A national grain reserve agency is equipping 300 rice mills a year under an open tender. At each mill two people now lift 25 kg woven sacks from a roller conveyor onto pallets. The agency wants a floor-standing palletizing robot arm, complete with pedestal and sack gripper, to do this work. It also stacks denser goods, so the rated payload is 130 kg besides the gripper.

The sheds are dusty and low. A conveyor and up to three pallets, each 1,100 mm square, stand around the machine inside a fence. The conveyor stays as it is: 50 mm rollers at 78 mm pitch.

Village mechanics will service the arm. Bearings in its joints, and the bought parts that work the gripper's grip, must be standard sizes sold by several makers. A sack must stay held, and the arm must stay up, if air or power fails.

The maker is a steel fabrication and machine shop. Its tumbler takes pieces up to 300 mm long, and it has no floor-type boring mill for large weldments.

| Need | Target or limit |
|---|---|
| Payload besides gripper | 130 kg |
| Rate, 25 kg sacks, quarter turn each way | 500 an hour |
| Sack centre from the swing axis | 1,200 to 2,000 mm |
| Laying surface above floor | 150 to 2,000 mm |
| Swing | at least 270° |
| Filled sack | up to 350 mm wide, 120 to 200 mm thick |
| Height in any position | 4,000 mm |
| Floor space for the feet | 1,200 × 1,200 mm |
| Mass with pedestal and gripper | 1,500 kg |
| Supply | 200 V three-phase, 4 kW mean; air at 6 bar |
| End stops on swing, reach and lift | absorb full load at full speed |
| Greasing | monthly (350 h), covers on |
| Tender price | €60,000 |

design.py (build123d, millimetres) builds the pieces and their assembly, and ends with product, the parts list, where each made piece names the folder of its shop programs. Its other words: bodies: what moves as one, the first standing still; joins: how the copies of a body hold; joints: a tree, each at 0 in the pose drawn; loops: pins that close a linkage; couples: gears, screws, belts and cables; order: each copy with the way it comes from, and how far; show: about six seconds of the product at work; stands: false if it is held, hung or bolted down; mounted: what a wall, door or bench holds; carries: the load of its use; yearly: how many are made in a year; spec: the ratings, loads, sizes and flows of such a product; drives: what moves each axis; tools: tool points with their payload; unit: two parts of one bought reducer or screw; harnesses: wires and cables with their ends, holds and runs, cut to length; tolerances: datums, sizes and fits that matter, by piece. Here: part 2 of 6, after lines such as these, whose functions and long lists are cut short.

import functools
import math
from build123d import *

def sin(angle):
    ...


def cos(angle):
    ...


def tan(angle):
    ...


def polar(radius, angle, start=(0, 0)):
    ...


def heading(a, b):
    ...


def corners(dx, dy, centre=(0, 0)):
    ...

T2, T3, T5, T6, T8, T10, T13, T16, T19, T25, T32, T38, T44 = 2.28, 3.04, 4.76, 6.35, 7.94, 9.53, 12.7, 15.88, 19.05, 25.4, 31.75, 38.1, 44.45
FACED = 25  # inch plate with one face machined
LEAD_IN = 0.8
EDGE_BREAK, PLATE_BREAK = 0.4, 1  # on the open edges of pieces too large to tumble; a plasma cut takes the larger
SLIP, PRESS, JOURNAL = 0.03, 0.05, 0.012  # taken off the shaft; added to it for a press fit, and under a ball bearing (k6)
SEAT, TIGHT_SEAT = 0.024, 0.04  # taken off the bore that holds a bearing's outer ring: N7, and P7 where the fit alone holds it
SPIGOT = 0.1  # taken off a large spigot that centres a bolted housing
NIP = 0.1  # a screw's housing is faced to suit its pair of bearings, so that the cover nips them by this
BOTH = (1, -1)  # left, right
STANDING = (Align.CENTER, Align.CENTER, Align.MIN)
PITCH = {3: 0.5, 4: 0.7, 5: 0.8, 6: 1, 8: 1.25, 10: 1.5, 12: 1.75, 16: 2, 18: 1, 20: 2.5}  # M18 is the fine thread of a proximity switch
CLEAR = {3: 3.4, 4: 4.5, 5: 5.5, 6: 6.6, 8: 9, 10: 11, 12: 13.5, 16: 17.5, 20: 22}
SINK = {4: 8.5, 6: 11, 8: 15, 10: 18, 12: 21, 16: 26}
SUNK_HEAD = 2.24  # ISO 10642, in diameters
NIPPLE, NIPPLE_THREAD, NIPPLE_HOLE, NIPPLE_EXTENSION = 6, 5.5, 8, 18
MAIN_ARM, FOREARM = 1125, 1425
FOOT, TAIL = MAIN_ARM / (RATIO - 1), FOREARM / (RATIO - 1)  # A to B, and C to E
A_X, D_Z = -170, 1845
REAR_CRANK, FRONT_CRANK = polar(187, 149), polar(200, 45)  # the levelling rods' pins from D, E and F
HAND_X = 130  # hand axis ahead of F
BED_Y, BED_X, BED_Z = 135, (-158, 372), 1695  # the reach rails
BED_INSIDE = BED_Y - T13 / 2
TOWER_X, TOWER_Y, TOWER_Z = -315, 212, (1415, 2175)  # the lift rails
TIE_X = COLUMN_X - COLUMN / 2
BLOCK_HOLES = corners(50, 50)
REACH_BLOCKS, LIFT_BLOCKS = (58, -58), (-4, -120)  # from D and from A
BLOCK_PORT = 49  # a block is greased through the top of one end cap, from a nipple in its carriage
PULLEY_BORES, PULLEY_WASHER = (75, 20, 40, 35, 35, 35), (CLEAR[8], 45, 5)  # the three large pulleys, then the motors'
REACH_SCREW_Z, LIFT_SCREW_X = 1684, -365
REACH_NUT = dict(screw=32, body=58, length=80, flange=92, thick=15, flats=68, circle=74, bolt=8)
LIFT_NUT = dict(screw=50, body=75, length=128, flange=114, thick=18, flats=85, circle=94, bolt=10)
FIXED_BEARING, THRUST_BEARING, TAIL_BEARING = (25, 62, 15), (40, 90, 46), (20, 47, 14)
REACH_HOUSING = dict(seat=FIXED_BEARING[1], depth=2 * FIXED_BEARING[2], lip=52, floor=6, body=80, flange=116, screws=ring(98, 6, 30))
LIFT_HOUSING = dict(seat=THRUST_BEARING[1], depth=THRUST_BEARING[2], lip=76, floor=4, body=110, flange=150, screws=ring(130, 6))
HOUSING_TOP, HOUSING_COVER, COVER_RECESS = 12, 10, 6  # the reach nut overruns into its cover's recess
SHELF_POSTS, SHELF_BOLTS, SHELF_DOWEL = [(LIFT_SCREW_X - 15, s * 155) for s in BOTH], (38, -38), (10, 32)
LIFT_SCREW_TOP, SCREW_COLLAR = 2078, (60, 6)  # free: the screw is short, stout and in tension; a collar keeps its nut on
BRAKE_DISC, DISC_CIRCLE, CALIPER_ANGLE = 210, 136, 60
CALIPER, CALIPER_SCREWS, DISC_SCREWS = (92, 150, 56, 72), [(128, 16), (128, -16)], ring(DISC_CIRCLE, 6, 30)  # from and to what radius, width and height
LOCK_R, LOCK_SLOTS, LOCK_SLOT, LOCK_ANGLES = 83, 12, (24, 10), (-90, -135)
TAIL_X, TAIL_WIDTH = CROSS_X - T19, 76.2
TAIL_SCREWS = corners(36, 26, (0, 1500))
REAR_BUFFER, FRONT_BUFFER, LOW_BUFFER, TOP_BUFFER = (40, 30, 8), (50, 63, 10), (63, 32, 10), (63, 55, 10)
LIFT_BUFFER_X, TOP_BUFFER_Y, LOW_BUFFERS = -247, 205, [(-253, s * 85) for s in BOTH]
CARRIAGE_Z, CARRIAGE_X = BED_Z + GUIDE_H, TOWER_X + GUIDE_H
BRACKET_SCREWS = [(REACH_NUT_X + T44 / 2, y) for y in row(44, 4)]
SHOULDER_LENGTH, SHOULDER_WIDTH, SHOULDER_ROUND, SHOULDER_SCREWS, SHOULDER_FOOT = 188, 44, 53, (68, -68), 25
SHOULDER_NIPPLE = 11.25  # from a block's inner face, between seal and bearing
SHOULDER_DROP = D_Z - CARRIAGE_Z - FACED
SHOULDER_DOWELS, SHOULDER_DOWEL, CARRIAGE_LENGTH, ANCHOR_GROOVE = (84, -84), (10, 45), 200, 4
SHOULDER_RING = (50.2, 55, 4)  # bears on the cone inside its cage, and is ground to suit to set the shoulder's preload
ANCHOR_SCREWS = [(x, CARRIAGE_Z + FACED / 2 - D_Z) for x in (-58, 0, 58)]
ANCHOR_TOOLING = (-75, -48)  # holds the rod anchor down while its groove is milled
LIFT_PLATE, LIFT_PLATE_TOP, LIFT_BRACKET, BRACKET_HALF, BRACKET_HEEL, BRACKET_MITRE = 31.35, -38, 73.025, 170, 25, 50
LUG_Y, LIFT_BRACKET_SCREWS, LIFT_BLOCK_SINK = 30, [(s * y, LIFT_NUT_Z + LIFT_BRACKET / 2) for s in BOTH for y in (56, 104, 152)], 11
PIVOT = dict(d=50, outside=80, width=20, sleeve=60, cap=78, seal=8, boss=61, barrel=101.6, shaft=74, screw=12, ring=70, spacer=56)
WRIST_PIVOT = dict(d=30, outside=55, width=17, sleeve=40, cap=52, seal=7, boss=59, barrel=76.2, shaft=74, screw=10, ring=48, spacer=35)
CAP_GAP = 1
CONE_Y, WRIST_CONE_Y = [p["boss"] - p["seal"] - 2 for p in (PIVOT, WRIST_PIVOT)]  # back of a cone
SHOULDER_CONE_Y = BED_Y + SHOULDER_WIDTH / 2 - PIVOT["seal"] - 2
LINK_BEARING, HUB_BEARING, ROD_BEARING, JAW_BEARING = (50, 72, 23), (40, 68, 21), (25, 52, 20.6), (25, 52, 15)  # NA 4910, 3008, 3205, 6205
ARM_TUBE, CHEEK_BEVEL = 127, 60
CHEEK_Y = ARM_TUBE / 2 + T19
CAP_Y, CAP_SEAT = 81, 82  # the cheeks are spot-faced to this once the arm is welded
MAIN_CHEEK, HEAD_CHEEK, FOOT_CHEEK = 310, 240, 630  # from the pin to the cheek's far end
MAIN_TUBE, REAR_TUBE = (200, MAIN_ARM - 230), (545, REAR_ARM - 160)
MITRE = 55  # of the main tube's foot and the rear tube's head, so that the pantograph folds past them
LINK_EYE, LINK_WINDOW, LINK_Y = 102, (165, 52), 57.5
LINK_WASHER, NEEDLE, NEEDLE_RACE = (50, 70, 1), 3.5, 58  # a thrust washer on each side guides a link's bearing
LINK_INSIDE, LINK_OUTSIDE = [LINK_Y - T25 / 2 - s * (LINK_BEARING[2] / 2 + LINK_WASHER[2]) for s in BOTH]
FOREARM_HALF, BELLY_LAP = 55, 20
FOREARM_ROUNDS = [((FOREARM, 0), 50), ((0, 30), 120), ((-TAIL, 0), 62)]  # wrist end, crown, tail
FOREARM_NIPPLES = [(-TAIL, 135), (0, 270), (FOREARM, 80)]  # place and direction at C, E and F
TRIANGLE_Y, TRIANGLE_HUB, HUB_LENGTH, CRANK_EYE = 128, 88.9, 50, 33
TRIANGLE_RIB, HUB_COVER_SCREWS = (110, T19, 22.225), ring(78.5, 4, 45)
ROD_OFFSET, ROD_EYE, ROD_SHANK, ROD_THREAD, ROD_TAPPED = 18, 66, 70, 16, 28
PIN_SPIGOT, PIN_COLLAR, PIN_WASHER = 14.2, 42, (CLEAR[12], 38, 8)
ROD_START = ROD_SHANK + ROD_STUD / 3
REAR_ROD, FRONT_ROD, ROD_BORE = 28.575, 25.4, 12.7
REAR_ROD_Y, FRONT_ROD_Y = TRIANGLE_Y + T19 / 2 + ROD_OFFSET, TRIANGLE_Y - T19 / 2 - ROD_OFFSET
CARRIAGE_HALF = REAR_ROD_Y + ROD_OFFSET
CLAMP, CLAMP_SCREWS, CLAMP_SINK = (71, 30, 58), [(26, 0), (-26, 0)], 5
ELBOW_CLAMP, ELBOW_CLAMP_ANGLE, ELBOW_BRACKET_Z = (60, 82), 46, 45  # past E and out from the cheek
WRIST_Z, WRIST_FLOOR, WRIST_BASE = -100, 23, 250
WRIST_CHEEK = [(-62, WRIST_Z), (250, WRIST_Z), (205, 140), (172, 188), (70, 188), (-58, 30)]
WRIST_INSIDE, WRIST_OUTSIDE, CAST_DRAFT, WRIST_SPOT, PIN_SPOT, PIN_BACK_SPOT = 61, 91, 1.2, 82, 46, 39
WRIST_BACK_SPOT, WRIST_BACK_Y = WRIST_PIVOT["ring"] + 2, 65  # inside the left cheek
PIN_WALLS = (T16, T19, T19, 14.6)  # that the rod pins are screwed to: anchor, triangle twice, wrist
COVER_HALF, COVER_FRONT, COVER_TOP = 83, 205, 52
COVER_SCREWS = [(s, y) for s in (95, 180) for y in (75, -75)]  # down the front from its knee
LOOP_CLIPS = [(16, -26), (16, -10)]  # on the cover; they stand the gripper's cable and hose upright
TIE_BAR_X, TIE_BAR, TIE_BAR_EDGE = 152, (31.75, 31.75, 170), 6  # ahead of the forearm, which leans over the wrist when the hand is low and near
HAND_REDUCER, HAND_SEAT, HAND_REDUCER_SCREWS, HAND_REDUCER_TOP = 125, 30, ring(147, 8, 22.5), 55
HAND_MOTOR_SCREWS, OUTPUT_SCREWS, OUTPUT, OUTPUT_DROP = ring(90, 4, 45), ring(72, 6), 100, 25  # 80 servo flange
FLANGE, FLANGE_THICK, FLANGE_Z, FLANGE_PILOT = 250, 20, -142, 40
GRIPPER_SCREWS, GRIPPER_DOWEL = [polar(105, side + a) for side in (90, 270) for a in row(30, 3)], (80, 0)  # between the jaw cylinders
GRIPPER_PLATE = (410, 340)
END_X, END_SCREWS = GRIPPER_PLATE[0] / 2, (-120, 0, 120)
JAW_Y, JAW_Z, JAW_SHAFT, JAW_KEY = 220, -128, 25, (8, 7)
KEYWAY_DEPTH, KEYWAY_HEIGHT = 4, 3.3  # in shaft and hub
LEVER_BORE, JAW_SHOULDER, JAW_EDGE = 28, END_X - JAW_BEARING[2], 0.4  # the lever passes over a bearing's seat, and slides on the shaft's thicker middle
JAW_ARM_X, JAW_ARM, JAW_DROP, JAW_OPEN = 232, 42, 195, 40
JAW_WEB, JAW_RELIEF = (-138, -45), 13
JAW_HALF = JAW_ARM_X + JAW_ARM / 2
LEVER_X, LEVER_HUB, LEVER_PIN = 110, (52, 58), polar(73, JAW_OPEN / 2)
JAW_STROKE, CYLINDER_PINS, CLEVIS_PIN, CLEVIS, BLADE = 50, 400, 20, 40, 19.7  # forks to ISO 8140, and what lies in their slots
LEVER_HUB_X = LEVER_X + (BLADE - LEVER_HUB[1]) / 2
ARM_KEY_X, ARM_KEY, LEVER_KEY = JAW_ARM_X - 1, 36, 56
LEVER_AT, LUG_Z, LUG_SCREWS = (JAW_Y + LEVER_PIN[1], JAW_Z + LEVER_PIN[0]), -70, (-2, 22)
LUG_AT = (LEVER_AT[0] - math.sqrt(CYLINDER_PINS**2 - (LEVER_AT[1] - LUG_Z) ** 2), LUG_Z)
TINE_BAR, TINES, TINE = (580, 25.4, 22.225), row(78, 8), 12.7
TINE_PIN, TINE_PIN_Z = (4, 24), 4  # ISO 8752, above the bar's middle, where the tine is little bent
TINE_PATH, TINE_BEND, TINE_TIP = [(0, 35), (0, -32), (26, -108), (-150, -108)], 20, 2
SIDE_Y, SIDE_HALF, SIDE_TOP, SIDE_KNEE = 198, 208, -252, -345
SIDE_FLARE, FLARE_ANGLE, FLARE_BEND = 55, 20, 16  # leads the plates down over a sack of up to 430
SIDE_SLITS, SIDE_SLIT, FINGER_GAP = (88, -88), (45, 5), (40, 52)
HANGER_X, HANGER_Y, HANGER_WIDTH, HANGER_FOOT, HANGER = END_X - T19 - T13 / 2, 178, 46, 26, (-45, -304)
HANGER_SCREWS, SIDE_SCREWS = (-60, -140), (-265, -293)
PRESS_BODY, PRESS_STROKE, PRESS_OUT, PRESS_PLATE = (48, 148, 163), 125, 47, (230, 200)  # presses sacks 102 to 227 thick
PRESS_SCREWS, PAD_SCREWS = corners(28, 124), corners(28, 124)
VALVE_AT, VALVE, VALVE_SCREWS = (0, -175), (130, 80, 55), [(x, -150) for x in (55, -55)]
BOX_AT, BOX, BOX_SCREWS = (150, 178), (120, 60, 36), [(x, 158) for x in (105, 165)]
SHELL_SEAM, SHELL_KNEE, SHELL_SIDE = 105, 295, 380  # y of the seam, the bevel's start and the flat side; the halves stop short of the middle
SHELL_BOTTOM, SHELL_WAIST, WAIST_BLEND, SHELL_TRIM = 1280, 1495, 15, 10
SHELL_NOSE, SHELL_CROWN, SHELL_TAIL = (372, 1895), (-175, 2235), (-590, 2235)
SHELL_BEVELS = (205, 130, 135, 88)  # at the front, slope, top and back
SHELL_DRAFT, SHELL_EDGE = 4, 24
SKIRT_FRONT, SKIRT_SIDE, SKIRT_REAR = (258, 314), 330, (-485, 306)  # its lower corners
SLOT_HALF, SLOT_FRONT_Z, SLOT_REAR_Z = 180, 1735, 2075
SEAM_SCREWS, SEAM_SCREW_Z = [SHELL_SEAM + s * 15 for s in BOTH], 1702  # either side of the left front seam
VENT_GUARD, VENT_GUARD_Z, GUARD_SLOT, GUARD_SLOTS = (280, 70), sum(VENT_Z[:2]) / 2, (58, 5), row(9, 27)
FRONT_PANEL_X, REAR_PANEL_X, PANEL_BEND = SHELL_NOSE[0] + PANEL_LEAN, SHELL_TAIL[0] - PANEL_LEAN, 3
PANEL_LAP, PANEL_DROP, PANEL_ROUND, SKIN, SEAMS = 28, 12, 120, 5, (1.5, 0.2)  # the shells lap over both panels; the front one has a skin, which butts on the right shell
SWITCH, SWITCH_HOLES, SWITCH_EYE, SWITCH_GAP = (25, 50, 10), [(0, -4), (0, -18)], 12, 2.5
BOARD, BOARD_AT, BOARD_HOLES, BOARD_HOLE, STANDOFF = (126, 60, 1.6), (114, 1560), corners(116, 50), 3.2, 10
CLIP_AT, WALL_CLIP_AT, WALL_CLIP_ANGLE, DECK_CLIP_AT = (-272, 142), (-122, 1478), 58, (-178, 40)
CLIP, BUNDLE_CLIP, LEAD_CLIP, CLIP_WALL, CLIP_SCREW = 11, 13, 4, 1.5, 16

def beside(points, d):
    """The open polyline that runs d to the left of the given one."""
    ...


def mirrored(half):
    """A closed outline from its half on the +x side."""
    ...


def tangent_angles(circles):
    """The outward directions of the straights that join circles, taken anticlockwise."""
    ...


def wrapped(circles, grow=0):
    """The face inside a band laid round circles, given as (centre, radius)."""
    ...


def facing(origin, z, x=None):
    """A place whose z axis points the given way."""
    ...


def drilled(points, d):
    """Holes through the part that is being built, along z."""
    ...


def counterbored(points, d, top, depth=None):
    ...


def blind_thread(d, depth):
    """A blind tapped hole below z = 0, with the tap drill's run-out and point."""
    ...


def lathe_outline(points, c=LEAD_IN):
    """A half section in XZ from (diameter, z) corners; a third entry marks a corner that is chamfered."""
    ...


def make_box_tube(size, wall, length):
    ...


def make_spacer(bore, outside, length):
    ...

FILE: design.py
def shelf_bolts():
    return [(x + u, y) for x, y in SHELF_POSTS for u in SHELF_BOLTS]


def make_screw_shelf():
    with BuildPart() as shelf:  # the lift screw's axis is the origin
        with BuildSketch() as outline:
            Polygon((-75, -168), (60, -168), (143, -120), (143, 168), (-75, 168), align=None)
            fillet(outline.vertices(), 8)
        extrude(amount=FACED)
        drilled([(0, 0)], LIFT_HOUSING["body"])
        drilled(LIFT_HOUSING["screws"], 8)
        drilled([(x - LIFT_SCREW_X, y) for x, y in LOW_BUFFERS], LOW_BUFFER[2])
        drilled([(x - LIFT_SCREW_X, y) for x, y in shelf_bolts()], CLEAR[12])
        drilled([(x - LIFT_SCREW_X, y) for x, y in SHELF_POSTS], SHELF_DOWEL[0])
        drilled([(CLIP_AT[0] - LIFT_SCREW_X, CLIP_AT[1] + CLIP_SCREW)], 6)
        drilled([polar(LOCK_R, a) for a in LOCK_ANGLES], CLEAR[8])
        with Locations(Rot(0, 0, CALIPER_ANGLE)):
            drilled(CALIPER_SCREWS, CLEAR[8])
    return shelf.part


def make_housing(h):
    top, floor, body = HOUSING_TOP - NIP, HOUSING_TOP - h["depth"], h["body"] - SPIGOT
    with BuildPart() as housing:
        revolve(lathe_outline([(h["lip"], floor - h["floor"], "c"), (body, floor - h["floor"], "c"), (body, 0), (h["flange"], 0, "c"), (h["flange"], top, "c"),
                               (h["seat"], top, "c"), (h["seat"], floor), (h["lip"], floor)]), Axis.Z)
        drilled(h["screws"], CLEAR[8])
    return housing.part


def make_cover(h):
    with BuildPart() as cover:
        add(make_spacer(h["lip"], h["flange"], HOUSING_COVER))
        drilled(h["screws"], CLEAR[8])
    return cover.part


def make_bearing_housing():
    return make_housing(REACH_HOUSING)


def make_bearing_cover():
    with BuildPart() as cover:
        add(make_cover(REACH_HOUSING))
        add(seat(REACH_NUT["body"] + 2, COVER_RECESS, HOUSING_COVER), mode=Mode.SUBTRACT)
    return cover.part


def make_thrust_housing():
    return make_housing(LIFT_HOUSING)


def make_thrust_cover():
    return make_cover(LIFT_HOUSING)


def make_pulley_washer():
    return make_spacer(*PULLEY_WASHER)


def make_brake_disc():
    with BuildPart() as disc:
        with BuildSketch():
            Circle(BRAKE_DISC / 2)
            Circle(LIFT_HOUSING["body"] / 2 + 3, mode=Mode.SUBTRACT)
            with PolarLocations(LOCK_R, LOCK_SLOTS):
                SlotCenterToCenter(*LOCK_SLOT, rotation=90, mode=Mode.SUBTRACT)
        extrude(amount=T5)
        drilled(DISC_SCREWS, CLEAR[8])
    return disc.part


def make_monitor_pad():
    with BuildPart() as pad:
        with BuildSketch():
            RectangleRounded(*SWITCH[:2], 3)
        extrude(amount=T5)
        drilled(SWITCH_HOLES, CLEAR[5])
    return pad.part


def make_screw_collar():
    with BuildPart() as collar:
        add(make_spacer(CLEAR[8], *SCREW_COLLAR))
        with Locations((0, 0, SCREW_COLLAR[1])):
            CounterSinkHole(CLEAR[8] / 2, SUNK_HEAD * 8 / 2, counter_sink_angle=90)
    return collar.part


def seat(d, depth, top):
    """A bored seat with its lead-in, down from z = top."""
    return Solid.revolve(lathe_outline([(0, top), (d + 2 * LEAD_IN, top), (d, top - LEAD_IN), (d, top - depth), (0, top - depth)]), 360, Axis.Z)


def make_reach_tail_housing():
    with BuildPart() as housing:  # the bearing's outer ring slides in it as the screw grows
        with BuildSketch() as outline:
            Polygon(*mirrored([(TAIL_WIDTH / 2, TAIL_SCREWS[1][1] - 15 - REACH_SCREW_Z), (TAIL_WIDTH / 2, 36)]), align=None)
            fillet(outline.vertices().group_by(Axis.Y)[-1], 30)
        extrude(amount=T19)
        add(seat(TAIL_BEARING[1], T19, T19), mode=Mode.SUBTRACT)
        counterbored([(y, z - REACH_SCREW_Z) for y, z in TAIL_SCREWS], 8, T19)
    return housing.part


# ---- Carriages


def reach_block_holes():
    return [(x + u, s * BED_Y + v) for s in BOTH for x in REACH_BLOCKS for u, v in BLOCK_HOLES]


def lift_block_holes():
    return [(s * TOWER_Y + u, z + v) for s in BOTH for z in LIFT_BLOCKS for u, v in BLOCK_HOLES]


def reach_block_ports():
    return [(x + math.copysign(BLOCK_PORT, x), s * BED_Y) for s in BOTH for x in REACH_BLOCKS]


def lift_block_ports():
    return [(s * TOWER_Y, z + BLOCK_PORT) for s in BOTH for z in LIFT_BLOCKS]


def nut_holes(nut):
    return [polar(nut["circle"] / 2, a) for a in (30, 150, 210, 330)]


def make_reach_carriage():
    half = CARRIAGE_HALF + ANCHOR_GROOVE
    with BuildPart() as plate:  # its left edge is milled, and lies in the rod anchor's groove
        with BuildSketch():
            RectangleRounded(CARRIAGE_LENGTH, 2 * half, 6)
            with Locations(*reach_block_ports()):
                RectangleRounded(20, 26, 3)
            with Locations((85, 0), (-112, 0)):
                RectangleRounded(100, 196, 12, mode=Mode.SUBTRACT)  # clears the pulley and both arms
        extrude(amount=FACED)
        counterbored(reach_block_holes(), 8, FACED)
        counterbored(BRACKET_SCREWS, 12, FACED)
        drilled(reach_block_ports(), NIPPLE)
        drilled([(x, s * BED_Y) for s in BOTH for x in SHOULDER_SCREWS], 12)
        drilled([(x, s * BED_Y) for s in BOTH for x in SHOULDER_DOWELS], SHOULDER_DOWEL[0])
        with Locations(*[facing((x, half, FACED / 2), (0, 1, 0)) for x, _ in ANCHOR_SCREWS]):
            add(blind_thread(12, 21), mode=Mode.SUBTRACT)
    return plate.part


def make_reach_nut_bracket():
    top, toe = CARRIAGE_Z - REACH_SCREW_Z, BED_INSIDE - SWITCH[2] - SWITCH_GAP
    with BuildPart() as bracket:
        with BuildSketch() as outline:  # its toes meet the rear buffers, and the left one trips the overtravel switches
            Polygon(*mirrored([(toe, -74), (toe, -17), (98, -17), (98, top)]), align=None)
            fillet([outline.vertices().sort_by_distance((s * 98, -17, 0))[0] for s in BOTH], 11)
        extrude(amount=T44)
        add(seat(REACH_NUT["body"], T44, T44), mode=Mode.SUBTRACT)
        drilled(nut_holes(REACH_NUT), REACH_NUT["bolt"])
        with Locations(*[facing((y, top, T44 / 2), (0, 1, 0)) for _, y in BRACKET_SCREWS]):
            add(blind_thread(12, 26), mode=Mode.SUBTRACT)
    return bracket.part


def shoulder_port():
    return facing((0, SHOULDER_ROUND, SHOULDER_NIPPLE), (0, 1, 0))


def make_shoulder_block():
    outside, foot = PIVOT["outside"], SHOULDER_FOOT - SHOULDER_DROP
    with BuildPart() as block:
        with BuildSketch() as outline:
            Polygon(*mirrored([(SHOULDER_LENGTH / 2, -SHOULDER_DROP), (SHOULDER_LENGTH / 2, foot), (46, foot), (46, 0)]), align=None)
            Circle(SHOULDER_ROUND)
            fillet([v for v in outline.vertices() if abs(abs(v.X) - 46) < 0.01], 10)
        extrude(amount=SHOULDER_WIDTH)
        drilled([(0, 0)], outside - 8)
        add(seat(outside - SEAT, PIVOT["width"] + PIVOT["seal"] + 2, SHOULDER_WIDTH), mode=Mode.SUBTRACT)
        add(seat(outside - SEAT, PIVOT["seal"] + 0.5, 0), rotation=(180, 0, 0), mode=Mode.SUBTRACT)
        with Locations(*[facing((x, -SHOULDER_DROP, SHOULDER_WIDTH / 2), (0, -1, 0)) for x in SHOULDER_SCREWS]):
            Hole(CLEAR[12] / 2, SHOULDER_FOOT)
        with Locations(*[facing((x, -SHOULDER_DROP, SHOULDER_WIDTH / 2), (0, -1, 0)) for x in SHOULDER_DOWELS]):
            Hole(SHOULDER_DOWEL[0] / 2, SHOULDER_FOOT)
        with Locations(shoulder_port()):
            Hole(NIPPLE / 2, NIPPLE_HOLE)
            Hole((NIPPLE - PITCH[NIPPLE]) / 2, 20)
    return block.part


def make_rod_anchor():
    level = ANCHOR_SCREWS[0][1]
    with BuildPart() as anchor:  # D is the origin
        with BuildSketch():
            add(wrapped([((-85, level + 20), 42), (REAR_CRANK, 30)]))
            with Locations((-5, level)):
                RectangleRounded(190, 52, 10)
        extrude(amount=T16)
        with Locations((0, level, T16)):
            Box(400, FACED, 2 * ANCHOR_GROOVE, mode=Mode.SUBTRACT)  # keys it to the carriage's edge against the rod's moment
        drilled(ANCHOR_SCREWS, CLEAR[12])
        drilled([ANCHOR_TOOLING], CLEAR[8])
        drilled([REAR_CRANK], ROD_BEARING[0])
    return anchor.part


def make_lift_carriage():
    side, low, high = TOWER_Y + 38, LIFT_BLOCKS[1] - 40, LIFT_BLOCKS[0] + 58
    with BuildPart() as plate:  # A's height is the origin; the rear arm leans back between the wings
        with BuildSketch() as outline:
            Polygon(*mirrored([(side, low), (side, high), (TOWER_Y - 38, high), (TOWER_Y - 38, LIFT_PLATE_TOP)]), align=None)
            fillet(outline.vertices(), 8)
        extrude(amount=LIFT_PLATE)
        counterbored(lift_block_holes(), 8, LIFT_PLATE, LIFT_BLOCK_SINK)
        drilled(LIFT_BRACKET_SCREWS, CLEAR[16])
        drilled(lift_block_ports(), NIPPLE)
    return plate.part


def make_lift_lug():
    back = CARRIAGE_X + LIFT_PLATE - A_X
    with BuildPart() as lug:  # a saddle under the boss at A
        with BuildSketch():
            Polygon((back, -155), (back + 15, -155), (40, -40), (0, 0), (-48, -12), (back, LIFT_PLATE_TOP - 4), align=None)
            Circle(PIVOT["barrel"] / 2, mode=Mode.SUBTRACT)
        extrude(amount=T13)
    return lug.part


def make_lift_nut_bracket():
    front, heel, bolt = CARRIAGE_X - LIFT_SCREW_X, TIE_X + SWITCH[2] + SWITCH_GAP - LIFT_SCREW_X, LIFT_NUT["bolt"]
    with BuildPart() as bracket:  # its heel trips the overtravel switches
        with BuildSketch():
            Polygon(*mirrored([(BRACKET_HEEL, heel), (BRACKET_HALF, heel + (BRACKET_HALF - BRACKET_HEEL) / tan(BRACKET_MITRE)), (BRACKET_HALF, front)]), align=None)
        extrude(amount=LIFT_BRACKET)
        add(seat(LIFT_NUT["body"], LIFT_BRACKET, 0), rotation=(180, 0, 0), mode=Mode.SUBTRACT)
        drilled(nut_holes(LIFT_NUT), bolt - PITCH[bolt])
        with Locations(*nut_holes(LIFT_NUT)):
            Cylinder(bolt / 2, 26, align=STANDING, mode=Mode.SUBTRACT)
        with Locations(*[facing((y, front, LIFT_BRACKET / 2), (0, 1, 0)) for y, _ in LIFT_BRACKET_SCREWS]):
            add(blind_thread(16, 28), mode=Mode.SUBTRACT)
    return bracket.part


# ---- Pivots


def make_boss(p):
    floor = p["boss"] - p["seal"] - 2 - p["width"]
    half = [(p["outside"] - 8, floor), (p["outside"] - SEAT, floor), (p["outside"] - SEAT, p["boss"], "c"), (p["barrel"], p["boss"], "c")]
    with BuildPart() as boss:
        revolve(lathe_outline(half + [(d, -z, *c) for d, z, *c in half[::-1]]), Axis.Z)
        with Locations(facing((0, 0, 0), (0, 1, 0))):
            Cylinder(NIPPLE / 2, p["barrel"], align=STANDING, mode=Mode.SUBTRACT)
    return boss.part


def make_pivot_boss():
    return make_boss(PIVOT)


def make_wrist_boss():
    return make_boss(WRIST_PIVOT)


def make_shaft(d, half, screw, fit=-0.01):
    with BuildPart() as shaft:
        Cylinder((d + fit) / 2, 2 * half)
        chamfer(shaft.edges().filter_by(GeomType.CIRCLE), LEAD_IN)
        with Locations(*[facing((0, 0, s * half), (0, 0, s)) for s in BOTH]):
            add(blind_thread(screw, 2 * screw + 2), mode=Mode.SUBTRACT)
    return shaft.part


def make_pivot_shaft():
    return make_shaft(PIVOT["d"], PIVOT["shaft"], PIVOT["screw"])


def make_shoulder_shaft():
    return make_shaft(PIVOT["d"], SHOULDER_CONE_Y + 5, PIVOT["screw"])


def make_wrist_shaft():
    return make_shaft(WRIST_PIVOT["d"], WRIST_PIVOT["shaft"], WRIST_PIVOT["screw"])


def cap_sleeve(p, length, web):
    """The corners of a cap below its flange: the sleeve carries the shaft in a cheek."""
    return [(CLEAR[p["screw"]], -web), (p["d"], -web), (p["d"], -length, "c"), (p["sleeve"] - SLIP, -length, "c"), (p["sleeve"] - SLIP, 0), (p["cap"], 0, "c")]


def make_cap(p, length, web):
    top = p["screw"]
    with BuildPart() as cap:
        revolve(lathe_outline(cap_sleeve(p, length, web) + [(p["cap"], top - 4), (p["cap"] - 8, top), (SINK[top], top, "c"), (SINK[top], 0), (CLEAR[top], 0)]), Axis.Z)
    return cap.part


def make_pivot_cap():
    return make_cap(PIVOT, CAP_Y - ARM_TUBE / 2 - CAP_GAP, CAP_Y - PIVOT["shaft"])


def make_sliding_cap():
    return make_cap(PIVOT, CAP_Y + CAP_GAP - CONE_Y, CAP_Y - PIVOT["shaft"])


def make_link_cap():
    return make_cap(PIVOT, CAP_Y + CAP_GAP - LINK_OUTSIDE, CAP_Y - PIVOT["shaft"])


def make_shoulder_cap():
    return make_cap(PIVOT, 12, 6)


def make_wrist_cap():
    return make_cap(WRIST_PIVOT, CHEEK_Y - WRIST_BACK_Y - CAP_GAP, CHEEK_Y - WRIST_PIVOT["shaft"])


def make_wrist_sliding_cap():
    return make_cap(WRIST_PIVOT, CHEEK_Y + CAP_GAP - WRIST_CONE_Y, CHEEK_Y - WRIST_PIVOT["shaft"])


def make_backing_ring(p, cone, cheek):
    neck, length, sleeve = p["boss"] - cone, cheek - cone, p["sleeve"] - SLIP
    with BuildPart() as backing:  # from the left cone through its seal to the cheek
        revolve(lathe_outline([(p["d"], 0, "c"), (sleeve, 0, "c"), (sleeve, neck), (p["ring"], neck, "c"), (p["ring"], length, "c"), (p["d"], length, "c")], 0.5), Axis.Z)
    return backing.part


def make_cheek_ring():
    return make_backing_ring(PIVOT, CONE_Y, ARM_TUBE / 2)


def make_wrist_ring():
    return make_backing_ring(WRIST_PIVOT, WRIST_CONE_Y, WRIST_BACK_Y)


def make_preload_spacer(p, cone):
    end = cone - p["width"]
    half = [(p["d"] + 0.2, end, "c"), (p["spacer"], end), (p["spacer"], end - 15), (p["outside"] - 10, end - 15, "c")]
    with BuildPart() as spacer:  # its collar keeps it near the boss's axis until the shaft is in
        revolve(lathe_outline(half + [(d, -z, *c) for d, z, *c in half[::-1]], 0.5), Axis.Z)
    return spacer.part


def make_cone_spacer():
    return make_preload_spacer(PIVOT, CONE_Y)


def make_wrist_spacer():
    return make_preload_spacer(WRIST_PIVOT, WRIST_CONE_Y)


def make_elbow_trunnion():
    start, journal = TRIANGLE_Y - HUB_LENGTH / 2 - CAP_Y, HUB_BEARING[0]
    end = start + HUB_LENGTH - 0.5
    with BuildPart() as trunnion:  # the elbow's left cap, drawn out to carry the triangle
        revolve(lathe_outline(cap_sleeve(PIVOT, CAP_Y - ARM_TUBE / 2 - CAP_GAP, CAP_Y - PIVOT["shaft"])
                              + [(PIVOT["cap"], 12, "c"), (47, 12), (47, start), (journal, start), (journal, end, "c"), (CLEAR[12], end)]), Axis.Z)
    return trunnion.part


def make_trunnion_washer():
    return make_spacer(CLEAR[12], 47, 8)


def make_hub_spacer():
    return make_spacer(HUB_BEARING[0] + 0.5, 47, HUB_LENGTH - 2 * HUB_BEARING[2])


def make_link_spacer():
    return make_spacer(PIVOT["d"] + 0.5, NEEDLE_RACE, 2 * LINK_INSIDE)


def make_link_ring():
    return make_spacer(PIVOT["d"] + 0.2, PIVOT["ring"], ARM_TUBE / 2 - LINK_OUTSIDE)


def make_shoulder_sleeve():
    outside, inner, outer = PIVOT["sleeve"] - SLIP, LINK_OUTSIDE - CAP_Y, SHOULDER_CONE_Y - PIVOT["width"] - SHOULDER_RING[2] - CAP_Y
    collar = BED_Y - SHOULDER_WIDTH / 2 - 2 - CAP_Y
    with BuildPart() as sleeve:
        revolve(lathe_outline([(PIVOT["d"], inner, "c"), (outside, inner, "c"), (outside, 0), (72, 0, "c"), (72, collar, "c"), (outside, collar),
                               (outside, outer, "c"), (PIVOT["d"], outer, "c")]), Axis.Z)
    return sleeve.part


def make_shoulder_ring():
    return make_washer(*SHOULDER_RING)


# ---- Arms


def make_mitred_tube(wall, length):
    with BuildPart() as tube:
        add(make_box_tube(ARM_TUBE, wall, length + ARM_TUBE))
        split(bisect_by=Plane((0, 0, length), z_dir=(0, -sin(MITRE), cos(MITRE))), keep=Keep.BOTTOM)
    return tube.part


def make_main_arm_tube():
    return make_mitred_tube(T6, MAIN_TUBE[1] - MAIN_TUBE[0])


def make_rear_arm_tube():
    return make_mitred_tube(T5, REAR_TUBE[1] - REAR_TUBE[0])


def make_tube_lid(mitre=0):
    with BuildPart() as lid:
        with BuildSketch():
            RectangleRounded(ARM_TUBE - 3, round(ARM_TUBE / cos(mitre)) - 3, 11)
        extrude(amount=T5)
        drilled([(0, 0)], 7)  # weld vent
    return lid.part


def make_mitre_lid():
    return make_tube_lid(MITRE)


def make_cheek(length, pins, bevelled):
    face = CAP_Y - ARM_TUBE / 2
    with BuildPart() as cheek:
        with BuildSketch():
            Rectangle(length, ARM_TUBE, align=(Align.MIN, Align.CENTER))
            Circle(ARM_TUBE / 2)
        extrude(amount=T19)
        if bevelled:
            split(bisect_by=Plane((length - 3 * tan(CHEEK_BEVEL), 0, 6), z_dir=(cos(CHEEK_BEVEL), 0, sin(CHEEK_BEVEL))), keep=Keep.BOTTOM)
        else:
            chamfer(cheek.edges().filter_by(Plane.XY), PLATE_BREAK)
        with Locations(*[(x, 0) for x in pins]):
            add(seat(PIVOT["sleeve"], face, face), mode=Mode.SUBTRACT)
            with Locations((0, 0, face)):
                Cylinder(CAP_SEAT / 2, T19, align=STANDING, mode=Mode.SUBTRACT)
    return cheek.part


def make_main_cheek():
    return make_cheek(MAIN_CHEEK, [0], True)


def make_head_cheek():
    return make_cheek(HEAD_CHEEK, [0], True)


def make_foot_cheek():
    return make_cheek(FOOT_CHEEK, [0, FOOT], False)


def make_short_link():
    with BuildPart() as link:
        with BuildSketch():
            with Locations((TAIL / 2, 0)):
                SlotCenterToCenter(TAIL, LINK_EYE)
                SlotOverall(*LINK_WINDOW, mode=Mode.SUBTRACT)
        extrude(amount=T25)
        with Locations((0, 0), (TAIL, 0)):
            add(seat(LINK_BEARING[1] - TIGHT_SEAT, T25, T25), mode=Mode.SUBTRACT)
    return link.part


def make_forearm_side():
    with BuildPart() as side:
        extrude(wrapped(FOREARM_ROUNDS), T5, dir=(0, 0, 1))
        chamfer(side.edges().filter_by(Plane.XY), EDGE_BREAK)
        drilled([(-TAIL, 0), (0, 0)], PIVOT["barrel"] + 0.4)
        drilled([(FOREARM, 0)], WRIST_PIVOT["barrel"] + 0.4)
    return side.part


def forearm_belly():
    """The two ends of the forearm's straight underside."""
    angle = tangent_angles(FOREARM_ROUNDS)[-1]
    return [polar(radius, angle, centre) for centre, radius in (FOREARM_ROUNDS[-1], FOREARM_ROUNDS[0])]


def make_forearm_back():
    tail, tip = forearm_belly()
    with BuildPart() as back:  # one strip, rolled round both ends and over the crown
        with BuildSketch():
            add(wrapped(FOREARM_ROUNDS))
            add(wrapped(FOREARM_ROUNDS, -T5), mode=Mode.SUBTRACT)
            with Locations(Pos(*tail) * Rot(0, 0, heading(tail, tip)) * Pos(BELLY_LAP, 0)):
                Rectangle(math.dist(tail, tip) - 2 * BELLY_LAP, 4 * T5, align=(Align.MIN, Align.CENTER), mode=Mode.SUBTRACT)
        extrude(amount=FOREARM_HALF - T5, both=True)
        with Locations(*[facing((x, 0, 0), (*polar(1, angle), 0)) for x, angle in FOREARM_NIPPLES[::2]]):
            Cylinder(CLEAR[12] / 2, 70, align=STANDING, mode=Mode.SUBTRACT)
    return back.part


def make_forearm_belly():
    with BuildPart() as belly:
        Box(math.dist(*forearm_belly()) - 2 * BELLY_LAP - 1, 2 * (FOREARM_HALF - T5), T5, align=STANDING)
        drilled([(-sum(x for x, _ in forearm_belly()) / 2, 0)], CLEAR[12])  # for the elbow's grease nipple, and a weld vent
    return belly.part


def make_triangle():
    with BuildPart() as plate:
        with BuildSketch():
            add(wrapped([((0, 0), 58), (FRONT_CRANK, CRANK_EYE), (REAR_CRANK, CRANK_EYE)]))
            add(wrapped([((5, 82), 22), ((84, 132), 14), ((-98, 104), 14)]), mode=Mode.SUBTRACT)
        extrude(amount=T19)
        chamfer(plate.edges().filter_by(Plane.XY), PLATE_BREAK)
        drilled([(0, 0)], TRIANGLE_HUB + 0.1)
        drilled([FRONT_CRANK, REAR_CRANK], ROD_BEARING[0])
    return plate.part


def make_triangle_hub():
    _, outside, width = HUB_BEARING
    half = [(outside - 6, HUB_LENGTH / 2 - width), (outside - SEAT, HUB_LENGTH / 2 - width), (outside - SEAT, HUB_LENGTH / 2, "c"), (TRIANGLE_HUB, HUB_LENGTH / 2, "c")]
    with BuildPart() as hub:
        revolve(lathe_outline(half + [(d, -z, *c) for d, z, *c in half[::-1]]), Axis.Z)
        with Locations(*[(x, y, HUB_LENGTH / 2) for x, y in HUB_COVER_SCREWS]):
            add(blind_thread(5, 10), mode=Mode.SUBTRACT)
    return hub.part


def make_triangle_rib():
    with BuildPart() as rib:  # on each leg, on the side that its rod doesn't sweep
        Box(*TRIANGLE_RIB, align=(Align.MIN, Align.CENTER, Align.MIN))
    return rib.part


def make_hub_cover():
    with BuildPart() as cover:
        with BuildSketch():
            Circle(TRIANGLE_HUB / 2)
            Circle(26, mode=Mode.SUBTRACT)
        extrude(amount=T2)
        drilled(HUB_COVER_SCREWS, CLEAR[5])
    return cover.part


def make_rod(d, centres):
    length = centres - 2 * ROD_START
    with BuildPart() as rod:
        Cylinder(d / 2, length, align=STANDING)
        Cylinder(ROD_BORE / 2, length, align=STANDING, mode=Mode.SUBTRACT)
        with Locations(Rot(180, 0, 0), (0, 0, length)):
            add(blind_thread(ROD_THREAD, ROD_TAPPED), mode=Mode.SUBTRACT)
    return rod.part


def make_rear_rod():
    return make_rod(REAR_ROD, MAIN_ARM)


def make_front_rod():
    return make_rod(FRONT_ROD, FOREARM)


def make_rod_eye():
    _, outside, width = ROD_BEARING
    with BuildPart() as eye:
        with BuildSketch() as outline:
            Rectangle(ROD_SHANK, 30, align=(Align.MIN, Align.CENTER))
            Circle(ROD_EYE / 2)
            fillet([v for v in outline.vertices() if 0 < v.X < ROD_EYE / 2], 20)
        extrude(amount=FACED)
        drilled([(0, 0)], outside - 6)
        add(seat(outside - SEAT, (FACED + width) / 2, FACED), mode=Mode.SUBTRACT)
        with Locations(facing((ROD_SHANK, 0, FACED / 2), (1, 0, 0))):
            add(blind_thread(ROD_THREAD, 24), mode=Mode.SUBTRACT)
    return eye.part


def make_rod_pin():
    d, _, width = ROD_BEARING
    collar, clip, journal = ROD_OFFSET - width / 2, ROD_OFFSET + width / 2, d + JOURNAL
    with BuildPart() as pin:  # groove for a DIN 471 circlip 25
        revolve(lathe_outline([(0, -PIN_SPIGOT), (d - 0.01, -PIN_SPIGOT, "c"), (d - 0.01, 0), (PIN_COLLAR, 0), (PIN_COLLAR, 5, "c"), (31, 5), (31, collar), (journal, collar),
                               (journal, clip), (d - 1.1, clip), (d - 1.1, clip + 1.3), (journal, clip + 1.3), (journal, clip + 4.5, "c"), (0, clip + 4.5)]), Axis.Z)
        with Locations(facing((0, 0, -PIN_SPIGOT), (0, 0, -1))):  # a screw from behind draws the collar onto the plate
            add(blind_thread(12, 19), mode=Mode.SUBTRACT)
    return pin.part


def make_rod_pin_washer():
    return make_spacer(*PIN_WASHER)


def make_elbow_bracket():
    holes = [polar(x, 90 + ELBOW_CLAMP_ANGLE, ELBOW_CLAMP) for x, _ in CLAMP_SCREWS]
    with BuildPart() as bracket:
        with BuildSketch() as outline:
            Polygon((-35, 0), (35, 0), (102, 56), (92, 84), (40, 120), (20, 104), align=None)
            fillet([v for v in outline.vertices() if v.Y > 1], 8)
        extrude(amount=T8)
        drilled(holes, 6)
    return bracket.part


# ---- Wrist


def cover_place():
    """On the wrist's front slope at its knee: x runs down the slope, z out of it."""
    foot, knee = WRIST_CHEEK[1:3]
    return Pos(knee[0], 0, knee[1]) * Rot(0, -heading(knee, foot), 0)

def wrist_casting(stock=0):
    """The wrist body as it leaves the sand, with stock under its floor."""
    top, floor = WRIST_CHEEK[3][1], WRIST_Z + WRIST_FLOOR
    lean = (top - WRIST_Z) * tan(CAST_DRAFT)
    with BuildPart() as casting:
        with BuildSketch(Plane.XZ) as cheek:
            Polygon(*WRIST_CHEEK, align=None)
            fillet(cheek.vertices().sort_by_distance(WRIST_CHEEK[-1])[0], 70)
            fillet(cheek.vertices().sort_by_distance(WRIST_CHEEK[2])[0], 12)
        extrude(amount=WRIST_OUTSIDE, both=True)
        with BuildSketch(Plane.YZ) as section:
            Polygon(*mirrored([(WRIST_OUTSIDE, WRIST_Z), (WRIST_OUTSIDE - lean, top), (WRIST_INSIDE + lean, top), (WRIST_INSIDE, floor)]), align=None)
            fillet([v for v in section.vertices() if abs(v.Y - floor) < 0.01], 6)
        extrude(amount=300, both=True, mode=Mode.INTERSECT)
        with Locations((HAND_X, 0, WRIST_Z)):
            Cone(WRIST_BASE / 2, WRIST_BASE / 2 - 3, WRIST_FLOOR, align=STANDING)
        if stock:
            extrude(casting.faces().sort_by(Axis.Z)[0], stock, taper=3)
    return casting.part


def make_wrist_body():
    with BuildPart() as body:
        add(wrist_casting())
        with Locations((HAND_X, 0, WRIST_Z)):
            Cylinder(HAND_REDUCER / 2, HAND_SEAT, align=STANDING, mode=Mode.SUBTRACT)
        with Locations(*[facing((HAND_X + x, y, WRIST_Z), (0, 0, -1)) for x, y in HAND_REDUCER_SCREWS]):
            add(blind_thread(8, 15), mode=Mode.SUBTRACT)
        with Locations(facing((0, 0, 0), (0, 1, 0))):
            Cylinder(WRIST_PIVOT["sleeve"] / 2, 200, mode=Mode.SUBTRACT)
            Cylinder(WRIST_BACK_SPOT / 2, WRIST_BACK_Y, align=STANDING, mode=Mode.SUBTRACT)
        with Locations(*[facing((0, s * CHEEK_Y, 0), (0, s, 0)) for s in BOTH]):
            Cylinder(WRIST_SPOT / 2, 20, align=STANDING, mode=Mode.SUBTRACT)
        with Locations(facing((FRONT_CRANK[0], FRONT_ROD_Y - ROD_OFFSET, FRONT_CRANK[1]), (0, 1, 0))):
            Cylinder(PIN_SPOT / 2, 20, align=STANDING, mode=Mode.SUBTRACT)
            Hole(ROD_BEARING[0] / 2, 30)
            with Locations((0, 0, -PIN_WALLS[3] - 5)):
                Cylinder(PIN_BACK_SPOT / 2, 10, mode=Mode.SUBTRACT)
        with Locations(*[cover_place() * Pos(*p) for p in COVER_SCREWS]):
            add(blind_thread(6, 14), mode=Mode.SUBTRACT)
        with Locations(*[(TIE_BAR_X, y, WRIST_CHEEK[3][1]) for _, y in COVER_SCREWS[:2]]):
            add(blind_thread(8, 16), mode=Mode.SUBTRACT)
    return body.part


def make_folded(first, second, angle, half, thick=T2, bend=PANEL_BEND):
    """A strip with one bend: the first leg lies on z = 0 along +x from the knee, the second falls away behind it."""
    inner = [(first, 0), (0, 0), polar(second, 180 + angle)]
    outer = beside(inner, -thick)
    with BuildPart() as strip:
        with BuildSketch(Plane.XZ) as section:
            Polygon(*outer, *inner[::-1], align=None)
            fillet(section.vertices().sort_by_distance(outer[1])[0], bend + thick)
            fillet(section.vertices().sort_by_distance(inner[1])[0], bend)
        extrude(amount=half, both=True)
    return strip.part


def cover_fold():
    foot, knee, crest = WRIST_CHEEK[1:4]
    return COVER_FRONT, COVER_TOP, heading(knee, crest) - heading(foot, knee), COVER_HALF


def make_wrist_cover():
    with BuildPart() as cover:
        add(make_folded(*cover_fold()))
        drilled(COVER_SCREWS + [(x, y - s * CLIP_SCREW) for (x, y), s in zip(LOOP_CLIPS, BOTH)], CLEAR[6])
        with BuildSketch():
            with Locations((76, 0)):
                SlotOverall(78, 34)  # for the motor's plugs
        extrude(amount=T2, mode=Mode.SUBTRACT)
    return cover.part


def make_tie_bar():
    with BuildPart() as bar:
        with BuildSketch(Plane.XZ):
            RectangleRounded(*TIE_BAR[:2], TIE_BAR_EDGE, align=(Align.CENTER, Align.MIN))
        extrude(amount=TIE_BAR[2] / 2, both=True)
        counterbored([(0, y) for _, y in COVER_SCREWS[:2]], 8, TIE_BAR[1])
    return bar.part


def make_tool_flange():
    recess = WRIST_Z - OUTPUT_DROP - FLANGE_Z
    with BuildPart() as flange:
        revolve(lathe_outline([(0, -5), (FLANGE_PILOT - SLIP, -5, "c"), (FLANGE_PILOT - SLIP, 0), (FLANGE, 0, "c"), (FLANGE, FLANGE_THICK, "c"),
                               (OUTPUT, FLANGE_THICK, "c"), (OUTPUT, recess), (0, recess)]), Axis.Z)
        drilled([(0, 0)], 22)
        with Locations(*[facing((x, y, 0), (0, 0, -1)) for x, y in OUTPUT_SCREWS]):
            CounterBoreHole(CLEAR[8] / 2, SINK[8] / 2, 9)
        drilled(GRIPPER_SCREWS + [GRIPPER_DOWEL], 10)
    return flange.part


# ---- Gripper


def end_screws():
    return [(s * (END_X - T19 / 2), y) for s in BOTH for y in END_SCREWS]


def lug_screws():
    return [(s * LEVER_X, s * (LUG_AT[0] + y)) for s in BOTH for y in LUG_SCREWS]


def make_gripper_plate():
    with BuildPart() as plate:
        with BuildSketch():
            RectangleRounded(*GRIPPER_PLATE, 8)
        extrude(amount=T13)
        chamfer(plate.edges().filter_by(Plane.XY), EDGE_BREAK)
        add(seat(FLANGE_PILOT, T13, T13), mode=Mode.SUBTRACT)
        drilled([GRIPPER_DOWEL], 10)
        drilled(GRIPPER_SCREWS + lug_screws(), CLEAR[10])
        drilled(end_screws(), CLEAR[8])
        counterbored(PRESS_SCREWS, 6, T13)
        drilled(VALVE_SCREWS + BOX_SCREWS, 6)
    return plate.part


def make_end_plate():
    drop = JAW_Z + T13
    _, outside, width = JAW_BEARING
    with BuildPart() as plate:  # its top edge is y = 0
        with BuildSketch() as outline:
            Polygon(*mirrored([(105, -45), (175, drop - 35), (JAW_Y + 33, drop - 35), (JAW_Y + 33, drop + 28), (160, 0)]), align=None)
            fillet([v for v in outline.vertices() if v.Y < -1], 28)
        extrude(amount=T19)
        drilled([(s * JAW_Y, drop) for s in BOTH], outside - 6)
        chamfer(plate.edges().filter_by(Plane.XY), PLATE_BREAK)
        with Locations(*[(s * JAW_Y, drop) for s in BOTH]):
            add(seat(outside - SEAT, width, T19), mode=Mode.SUBTRACT)
        drilled([(s * HANGER_Y, z + T13) for s in BOTH for z in HANGER_SCREWS], 10)
        with Locations(*[facing((y, 0, T19 / 2), (0, 1, 0)) for y in END_SCREWS]):
            add(blind_thread(8, 20), mode=Mode.SUBTRACT)
    return plate.part


def jaw_keys():
    """The middle, length and shaft size of each key along a jaw shaft."""
    return [(ARM_KEY_X, ARM_KEY, JAW_SHAFT), (-ARM_KEY_X, ARM_KEY, JAW_SHAFT), (LEVER_HUB_X, LEVER_KEY, LEVER_BORE)]


def jaw_shaft_steps():
    """Diameter, start and end of the lever's, a bearing's and an arm's seat, outward from a jaw shaft's middle."""
    return [(LEVER_BORE - SLIP, 0, JAW_SHOULDER), (JAW_SHAFT + JOURNAL, JAW_SHOULDER, END_X), (JAW_SHAFT - SLIP, END_X, JAW_HALF)]


def make_jaw_shaft():
    (middle, _, shoulder), (journal, _, step), (end, _, tip) = jaw_shaft_steps()
    half = [(middle, shoulder, "c"), (journal, shoulder), (journal, step), (end, step), (end, tip, "c"), (0, tip)]
    with BuildPart() as shaft:
        revolve(lathe_outline(half + [(d, -z, *c) for d, z, *c in half[::-1]], JAW_EDGE), Axis.Z)
        with Locations(*[facing((0, 0, s * tip), (0, 0, s)) for s in BOTH]):
            add(blind_thread(8, 16), mode=Mode.SUBTRACT)
        for z, length, d in jaw_keys():
            with BuildSketch(Plane.YZ.offset(d / 2 - KEYWAY_DEPTH)):  # keyways to DIN 6885
                with Locations((0, z)):
                    SlotOverall(length, JAW_KEY[0], rotation=90)
            extrude(amount=5, mode=Mode.SUBTRACT)
    return shaft.part


def keyed_bore(d):
    """The bore of a jaw's arm or lever, with its DIN 6885 keyway."""
    with BuildSketch(mode=Mode.PRIVATE) as bore:
        Circle(d / 2)
        Rectangle(d / 2 + KEYWAY_HEIGHT, JAW_KEY[0], align=(Align.MIN, Align.CENTER))
    return bore.sketch


def make_jaw_arm():
    foot = TINE_BAR[2] / 2 - JAW_DROP
    with BuildPart() as arm:
        with BuildSketch() as outline:
            Polygon((0, 20), (foot, 13), (foot, -13), (0, -20), align=None)
            Circle(27)
            fillet([v for v in outline.vertices() if -27 < v.X < 0], 30)
        extrude(amount=JAW_ARM)
        extrude(keyed_bore(JAW_SHAFT), JAW_ARM, mode=Mode.SUBTRACT)
        with Locations((sum(JAW_WEB) / 2, 0, 0), (sum(JAW_WEB) / 2, 0, JAW_ARM)):
            Box(JAW_WEB[1] - JAW_WEB[0], 60, 2 * JAW_RELIEF, mode=Mode.SUBTRACT)
        with Locations(facing((foot, 0, JAW_ARM / 2), (-1, 0, 0))):
            add(blind_thread(10, 22), mode=Mode.SUBTRACT)
    return arm.part


def make_jaw_lever():
    hub, length = LEVER_HUB
    with BuildPart() as lever:
        extrude(wrapped([((0, 0), hub / 2 + 1), (LEVER_PIN, 19)]), BLADE, dir=(0, 0, 1))
        Cylinder(hub / 2, length, align=STANDING)
        extrude(keyed_bore(LEVER_BORE), length, mode=Mode.SUBTRACT)
        drilled([LEVER_PIN], CLEVIS_PIN)
        with Locations(facing((0, 0, length / 2), (-1, 0, 0))):
            Cylinder(3, 30, align=STANDING, mode=Mode.SUBTRACT)
    return lever.part


def make_jaw_spacer():
    return make_spacer(JAW_SHAFT + 0.5, 31, JAW_ARM_X - JAW_ARM / 2 - END_X)


def make_jaw_washer():
    return make_spacer(CLEAR[8], 38, 5)


def make_cylinder_lug():
    top = -T13 - LUG_Z
    with BuildPart() as lug:
        with BuildSketch() as outline:
            Polygon((-20, -20), (20, -20), (top, -14), (top, 33), (top - 26, 33), (-20, 20), align=None)
            fillet(outline.vertices().group_by(Axis.X)[0], 14)
        extrude(amount=BLADE)
        drilled([(0, 0)], CLEVIS_PIN)
        with Locations(*[facing((top, y, BLADE / 2), (1, 0, 0)) for y in LUG_SCREWS]):
            add(blind_thread(10, 20), mode=Mode.SUBTRACT)
    return lug.part


def make_tine_bar():
    with BuildPart() as bar:
        Box(*TINE_BAR)
        chamfer(bar.edges().filter_by(Plane.XY), EDGE_BREAK)
        drilled([(x, 0) for x in TINES], TINE + 0.1)
        drilled([(s * JAW_ARM_X, 0) for s in BOTH], CLEAR[10])
        with Locations(*[facing((x, 0, TINE_PIN_Z), (0, 1, 0)) for x in TINES]):
            Cylinder(TINE_PIN[0] / 2, TINE_BAR[1], mode=Mode.SUBTRACT)
    return bar.part


def make_tine():
    with BuildPart() as tine:
        with BuildLine() as path:
            FilletPolyline(*TINE_PATH, radius=TINE_BEND)
        with BuildSketch(Plane((*TINE_PATH[0], 0), z_dir=(0, -1, 0))):
            Circle(TINE / 2)
        sweep(path=path.line)
        chamfer([e for f in tine.faces().filter_by(GeomType.PLANE) for e in f.edges()], TINE_TIP)
        with Locations(facing((0, TINE_PIN_Z, 0), (1, 0, 0))):
            Cylinder(TINE_PIN[0] / 2, 2 * TINE, mode=Mode.SUBTRACT)
    return tine.part


def make_hanger():
    inner, outer, face = HANGER_Y - HANGER_WIDTH / 2, HANGER_Y + HANGER_WIDTH / 2, SIDE_Y + T6
    with BuildPart() as hanger:  # y and z of the gripper are its x and y; its foot lies outside the side plate, clear of the sack
        with BuildSketch() as outline:
            Polygon((inner, HANGER[0]), (inner, -175), (face, SIDE_TOP + 4), (face, HANGER[1]), (face + HANGER_FOOT, HANGER[1]),
                    (face + HANGER_FOOT, -210), (outer, -165), (outer, HANGER[0]), align=None)
            fillet(outline.vertices(), 4)
        extrude(amount=T13)
        drilled([(HANGER_Y, z) for z in HANGER_SCREWS], CLEAR[10])
        with Locations(*[facing((face, z, T13 / 2), (-1, 0, 0)) for z in SIDE_SCREWS]):
            add(blind_thread(6, 16), mode=Mode.SUBTRACT)
    return hanger.part


def side_fold():
    return SIDE_TOP - SIDE_KNEE, SIDE_FLARE, FLARE_ANGLE, SIDE_HALF, T6, FLARE_BEND


def edge_slots(x, places, size):
    """Slots of a depth and width in the edge that lies at x."""
    with BuildSketch(mode=Mode.PRIVATE) as slots:
        with Locations(*[(x, y) for y in places]):
            SlotOverall(2 * size[0], size[1])
    return slots.sketch


def finger_gaps():
    return [(a + b) / 2 for a, b in zip(TINES[1:-2], TINES[2:-1])]


def side_screws():
    return [(z - SIDE_KNEE, s * HANGER_X) for s in BOTH for z in SIDE_SCREWS]


def make_side_plate():
    with BuildPart() as plate:  # its face toward the sack is the upper one; the flared fingers reach down behind the tines
        add(make_folded(*side_fold()))
        extrude(edge_slots(SIDE_TOP - SIDE_KNEE, SIDE_SLITS, SIDE_SLIT), T6, mode=Mode.SUBTRACT)
        extrude(Rot(0, -FLARE_ANGLE, 0) * edge_slots(-SIDE_FLARE, finger_gaps(), FINGER_GAP), 2 * T6, both=True, mode=Mode.SUBTRACT)
        with Locations(*[(x, y, T6) for x, y in side_screws()]):
            CounterSinkHole(CLEAR[6] / 2, SUNK_HEAD * 6 / 2, counter_sink_angle=90)
    return plate.part


def make_press_plate():
    with BuildPart() as plate:
        with BuildSketch():
            RectangleRounded(*PRESS_PLATE, 20)
            with Locations(*corners(124, 90)):
                RectangleRounded(66, 70, 10, mode=Mode.SUBTRACT)
        extrude(amount=T6)
        drilled(PAD_SCREWS, CLEAR[6])
    return plate.part


# ---- Housing and board


def panel_fold(x, corner, top, half, thick):
    """A strip that follows the shells' outline at their seams, from a height down round the waist to the skirt's edge."""
    run, drop = abs(x - corner[0]) - (corner[1] - SHELL_SEAM) * tan(SHELL_DRAFT), SHELL_WAIST - SHELL_BOTTOM
    angle = heading((0, 0), (drop, run))
    short = SKIN * tan(angle / 2)
    return top - SHELL_WAIST - short, math.hypot(run, drop) - short, angle, half, thick, PANEL_ROUND - (thick != SKIN) * thick


def skin_fold():
    return panel_fold(FRONT_PANEL_X, SKIRT_FRONT, SLOT_FRONT_Z, SHELL_SEAM - sum(SEAMS) / 2, SKIN)


def front_fold():
    return panel_fold(FRONT_PANEL_X, SKIRT_FRONT, SLOT_FRONT_Z - PANEL_DROP, SHELL_SEAM + PANEL_LAP, T2)


def rear_fold():
    return panel_fold(REAR_PANEL_X, SKIRT_REAR, SLOT_REAR_Z - PANEL_DROP, SHELL_SEAM + PANEL_LAP, T2)


def seam_screws(depth):
    """The seam screws from the knee of the strip that lies this deep under the front."""
    return [(SEAM_SCREW_Z - SHELL_WAIST - depth * tan(front_fold()[2] / 2), -y) for y in SEAM_SCREWS]


def make_front_skin():
    x, y = seam_screws(SKIN)[1]
    with BuildPart() as skin:
        add(make_folded(*skin_fold()))
        drilled([(x, y - (SEAMS[0] - SEAMS[1]) / 2)], CLEAR[5])
    return skin.part


def make_front_panel():
    with BuildPart() as panel:
        add(make_folded(*front_fold()))
        drilled(seam_screws(SKIN + T2), 4)
    return panel.part


def make_rear_panel():
    with BuildPart() as panel:
        add(make_folded(*rear_fold()))
        across = panel.edges().filter_by(Axis.Y).sort_by(Axis.X)
        chamfer(across[:2] + across[-2:], EDGE_BREAK)
    return panel.part


def make_vent_guard():
    with BuildPart() as guard:  # behind the two vents that lie within a finger's length of a belt
        with BuildSketch():
            RectangleRounded(*VENT_GUARD, 5)
            with Locations(*[(x, 0) for x in GUARD_SLOTS]):
                SlotOverall(*GUARD_SLOT, rotation=90, mode=Mode.SUBTRACT)
        extrude(amount=T3)
    return guard.part


def make_junction_board():
    with BuildPart() as board:
        Box(*BOARD, align=STANDING)
        drilled(BOARD_HOLES, BOARD_HOLE)
    return board.part


def leaning_plane(a, b, c, inset):
    """The plane through three points of the housing, facing out, moved in by inset."""
    out = (Vector(b) - Vector(a)).cross(Vector(c) - Vector(a)).normalized()
    out = -out if out.dot(Vector(0, 0, D_Z) - Vector(a)) > 0 else out
    return Plane(Vector(a) - out * inset, z_dir=out)


def shell_section(y, inset, rounds):
    """The housing's side outline at y: front, slope, top and back, with their three rounds."""
    line = [(SHELL_NOSE[0], 0), SHELL_NOSE, SHELL_CROWN, SHELL_TAIL, (SHELL_TAIL[0], 0)]
    sides = []
    for a, b, bevel in zip(line, line[1:], SHELL_BEVELS):
        out = Vector(b[1] - a[1], a[0] - b[0]).normalized()
        lean = bevel / (SHELL_SIDE - SHELL_KNEE) if y > SHELL_KNEE else tan(SHELL_DRAFT)
        sides.append((out, out.dot(Vector(a)) - (y - SHELL_KNEE) * lean - inset * math.hypot(1, lean)))
    floor = (Vector(0, 1), SHELL_BOTTOM - SHELL_TRIM)
    corners = [((p * m.Y - q * n.Y) / n.cross(m).Z, (q * n.X - p * m.X) / n.cross(m).Z) for (n, p), (m, q) in zip([floor, *sides], [*sides, floor])]
    with BuildLine(Plane.XZ.offset(-y)) as outline:
        FilletPolyline(*corners, radius=[r - inset for r in rounds])
        Line(corners[-1], corners[0])
    return outline.wire()


def waist_plan(inset):
    """Half the housing's plan between skirt and lobe."""
    lean = (SHELL_KNEE - SHELL_SEAM + SHELL_TRIM) * tan(SHELL_DRAFT)
    plan = [(SHELL_NOSE[0] + lean, SHELL_SEAM - SHELL_TRIM), (SHELL_NOSE[0], SHELL_KNEE), (SHELL_NOSE[0] - SHELL_BEVELS[0], SHELL_SIDE),
            (SHELL_TAIL[0] + SHELL_BEVELS[3], SHELL_SIDE), (SHELL_TAIL[0], SHELL_KNEE), (SHELL_TAIL[0] - lean, SHELL_SEAM - SHELL_TRIM)]
    return beside(plan, inset)
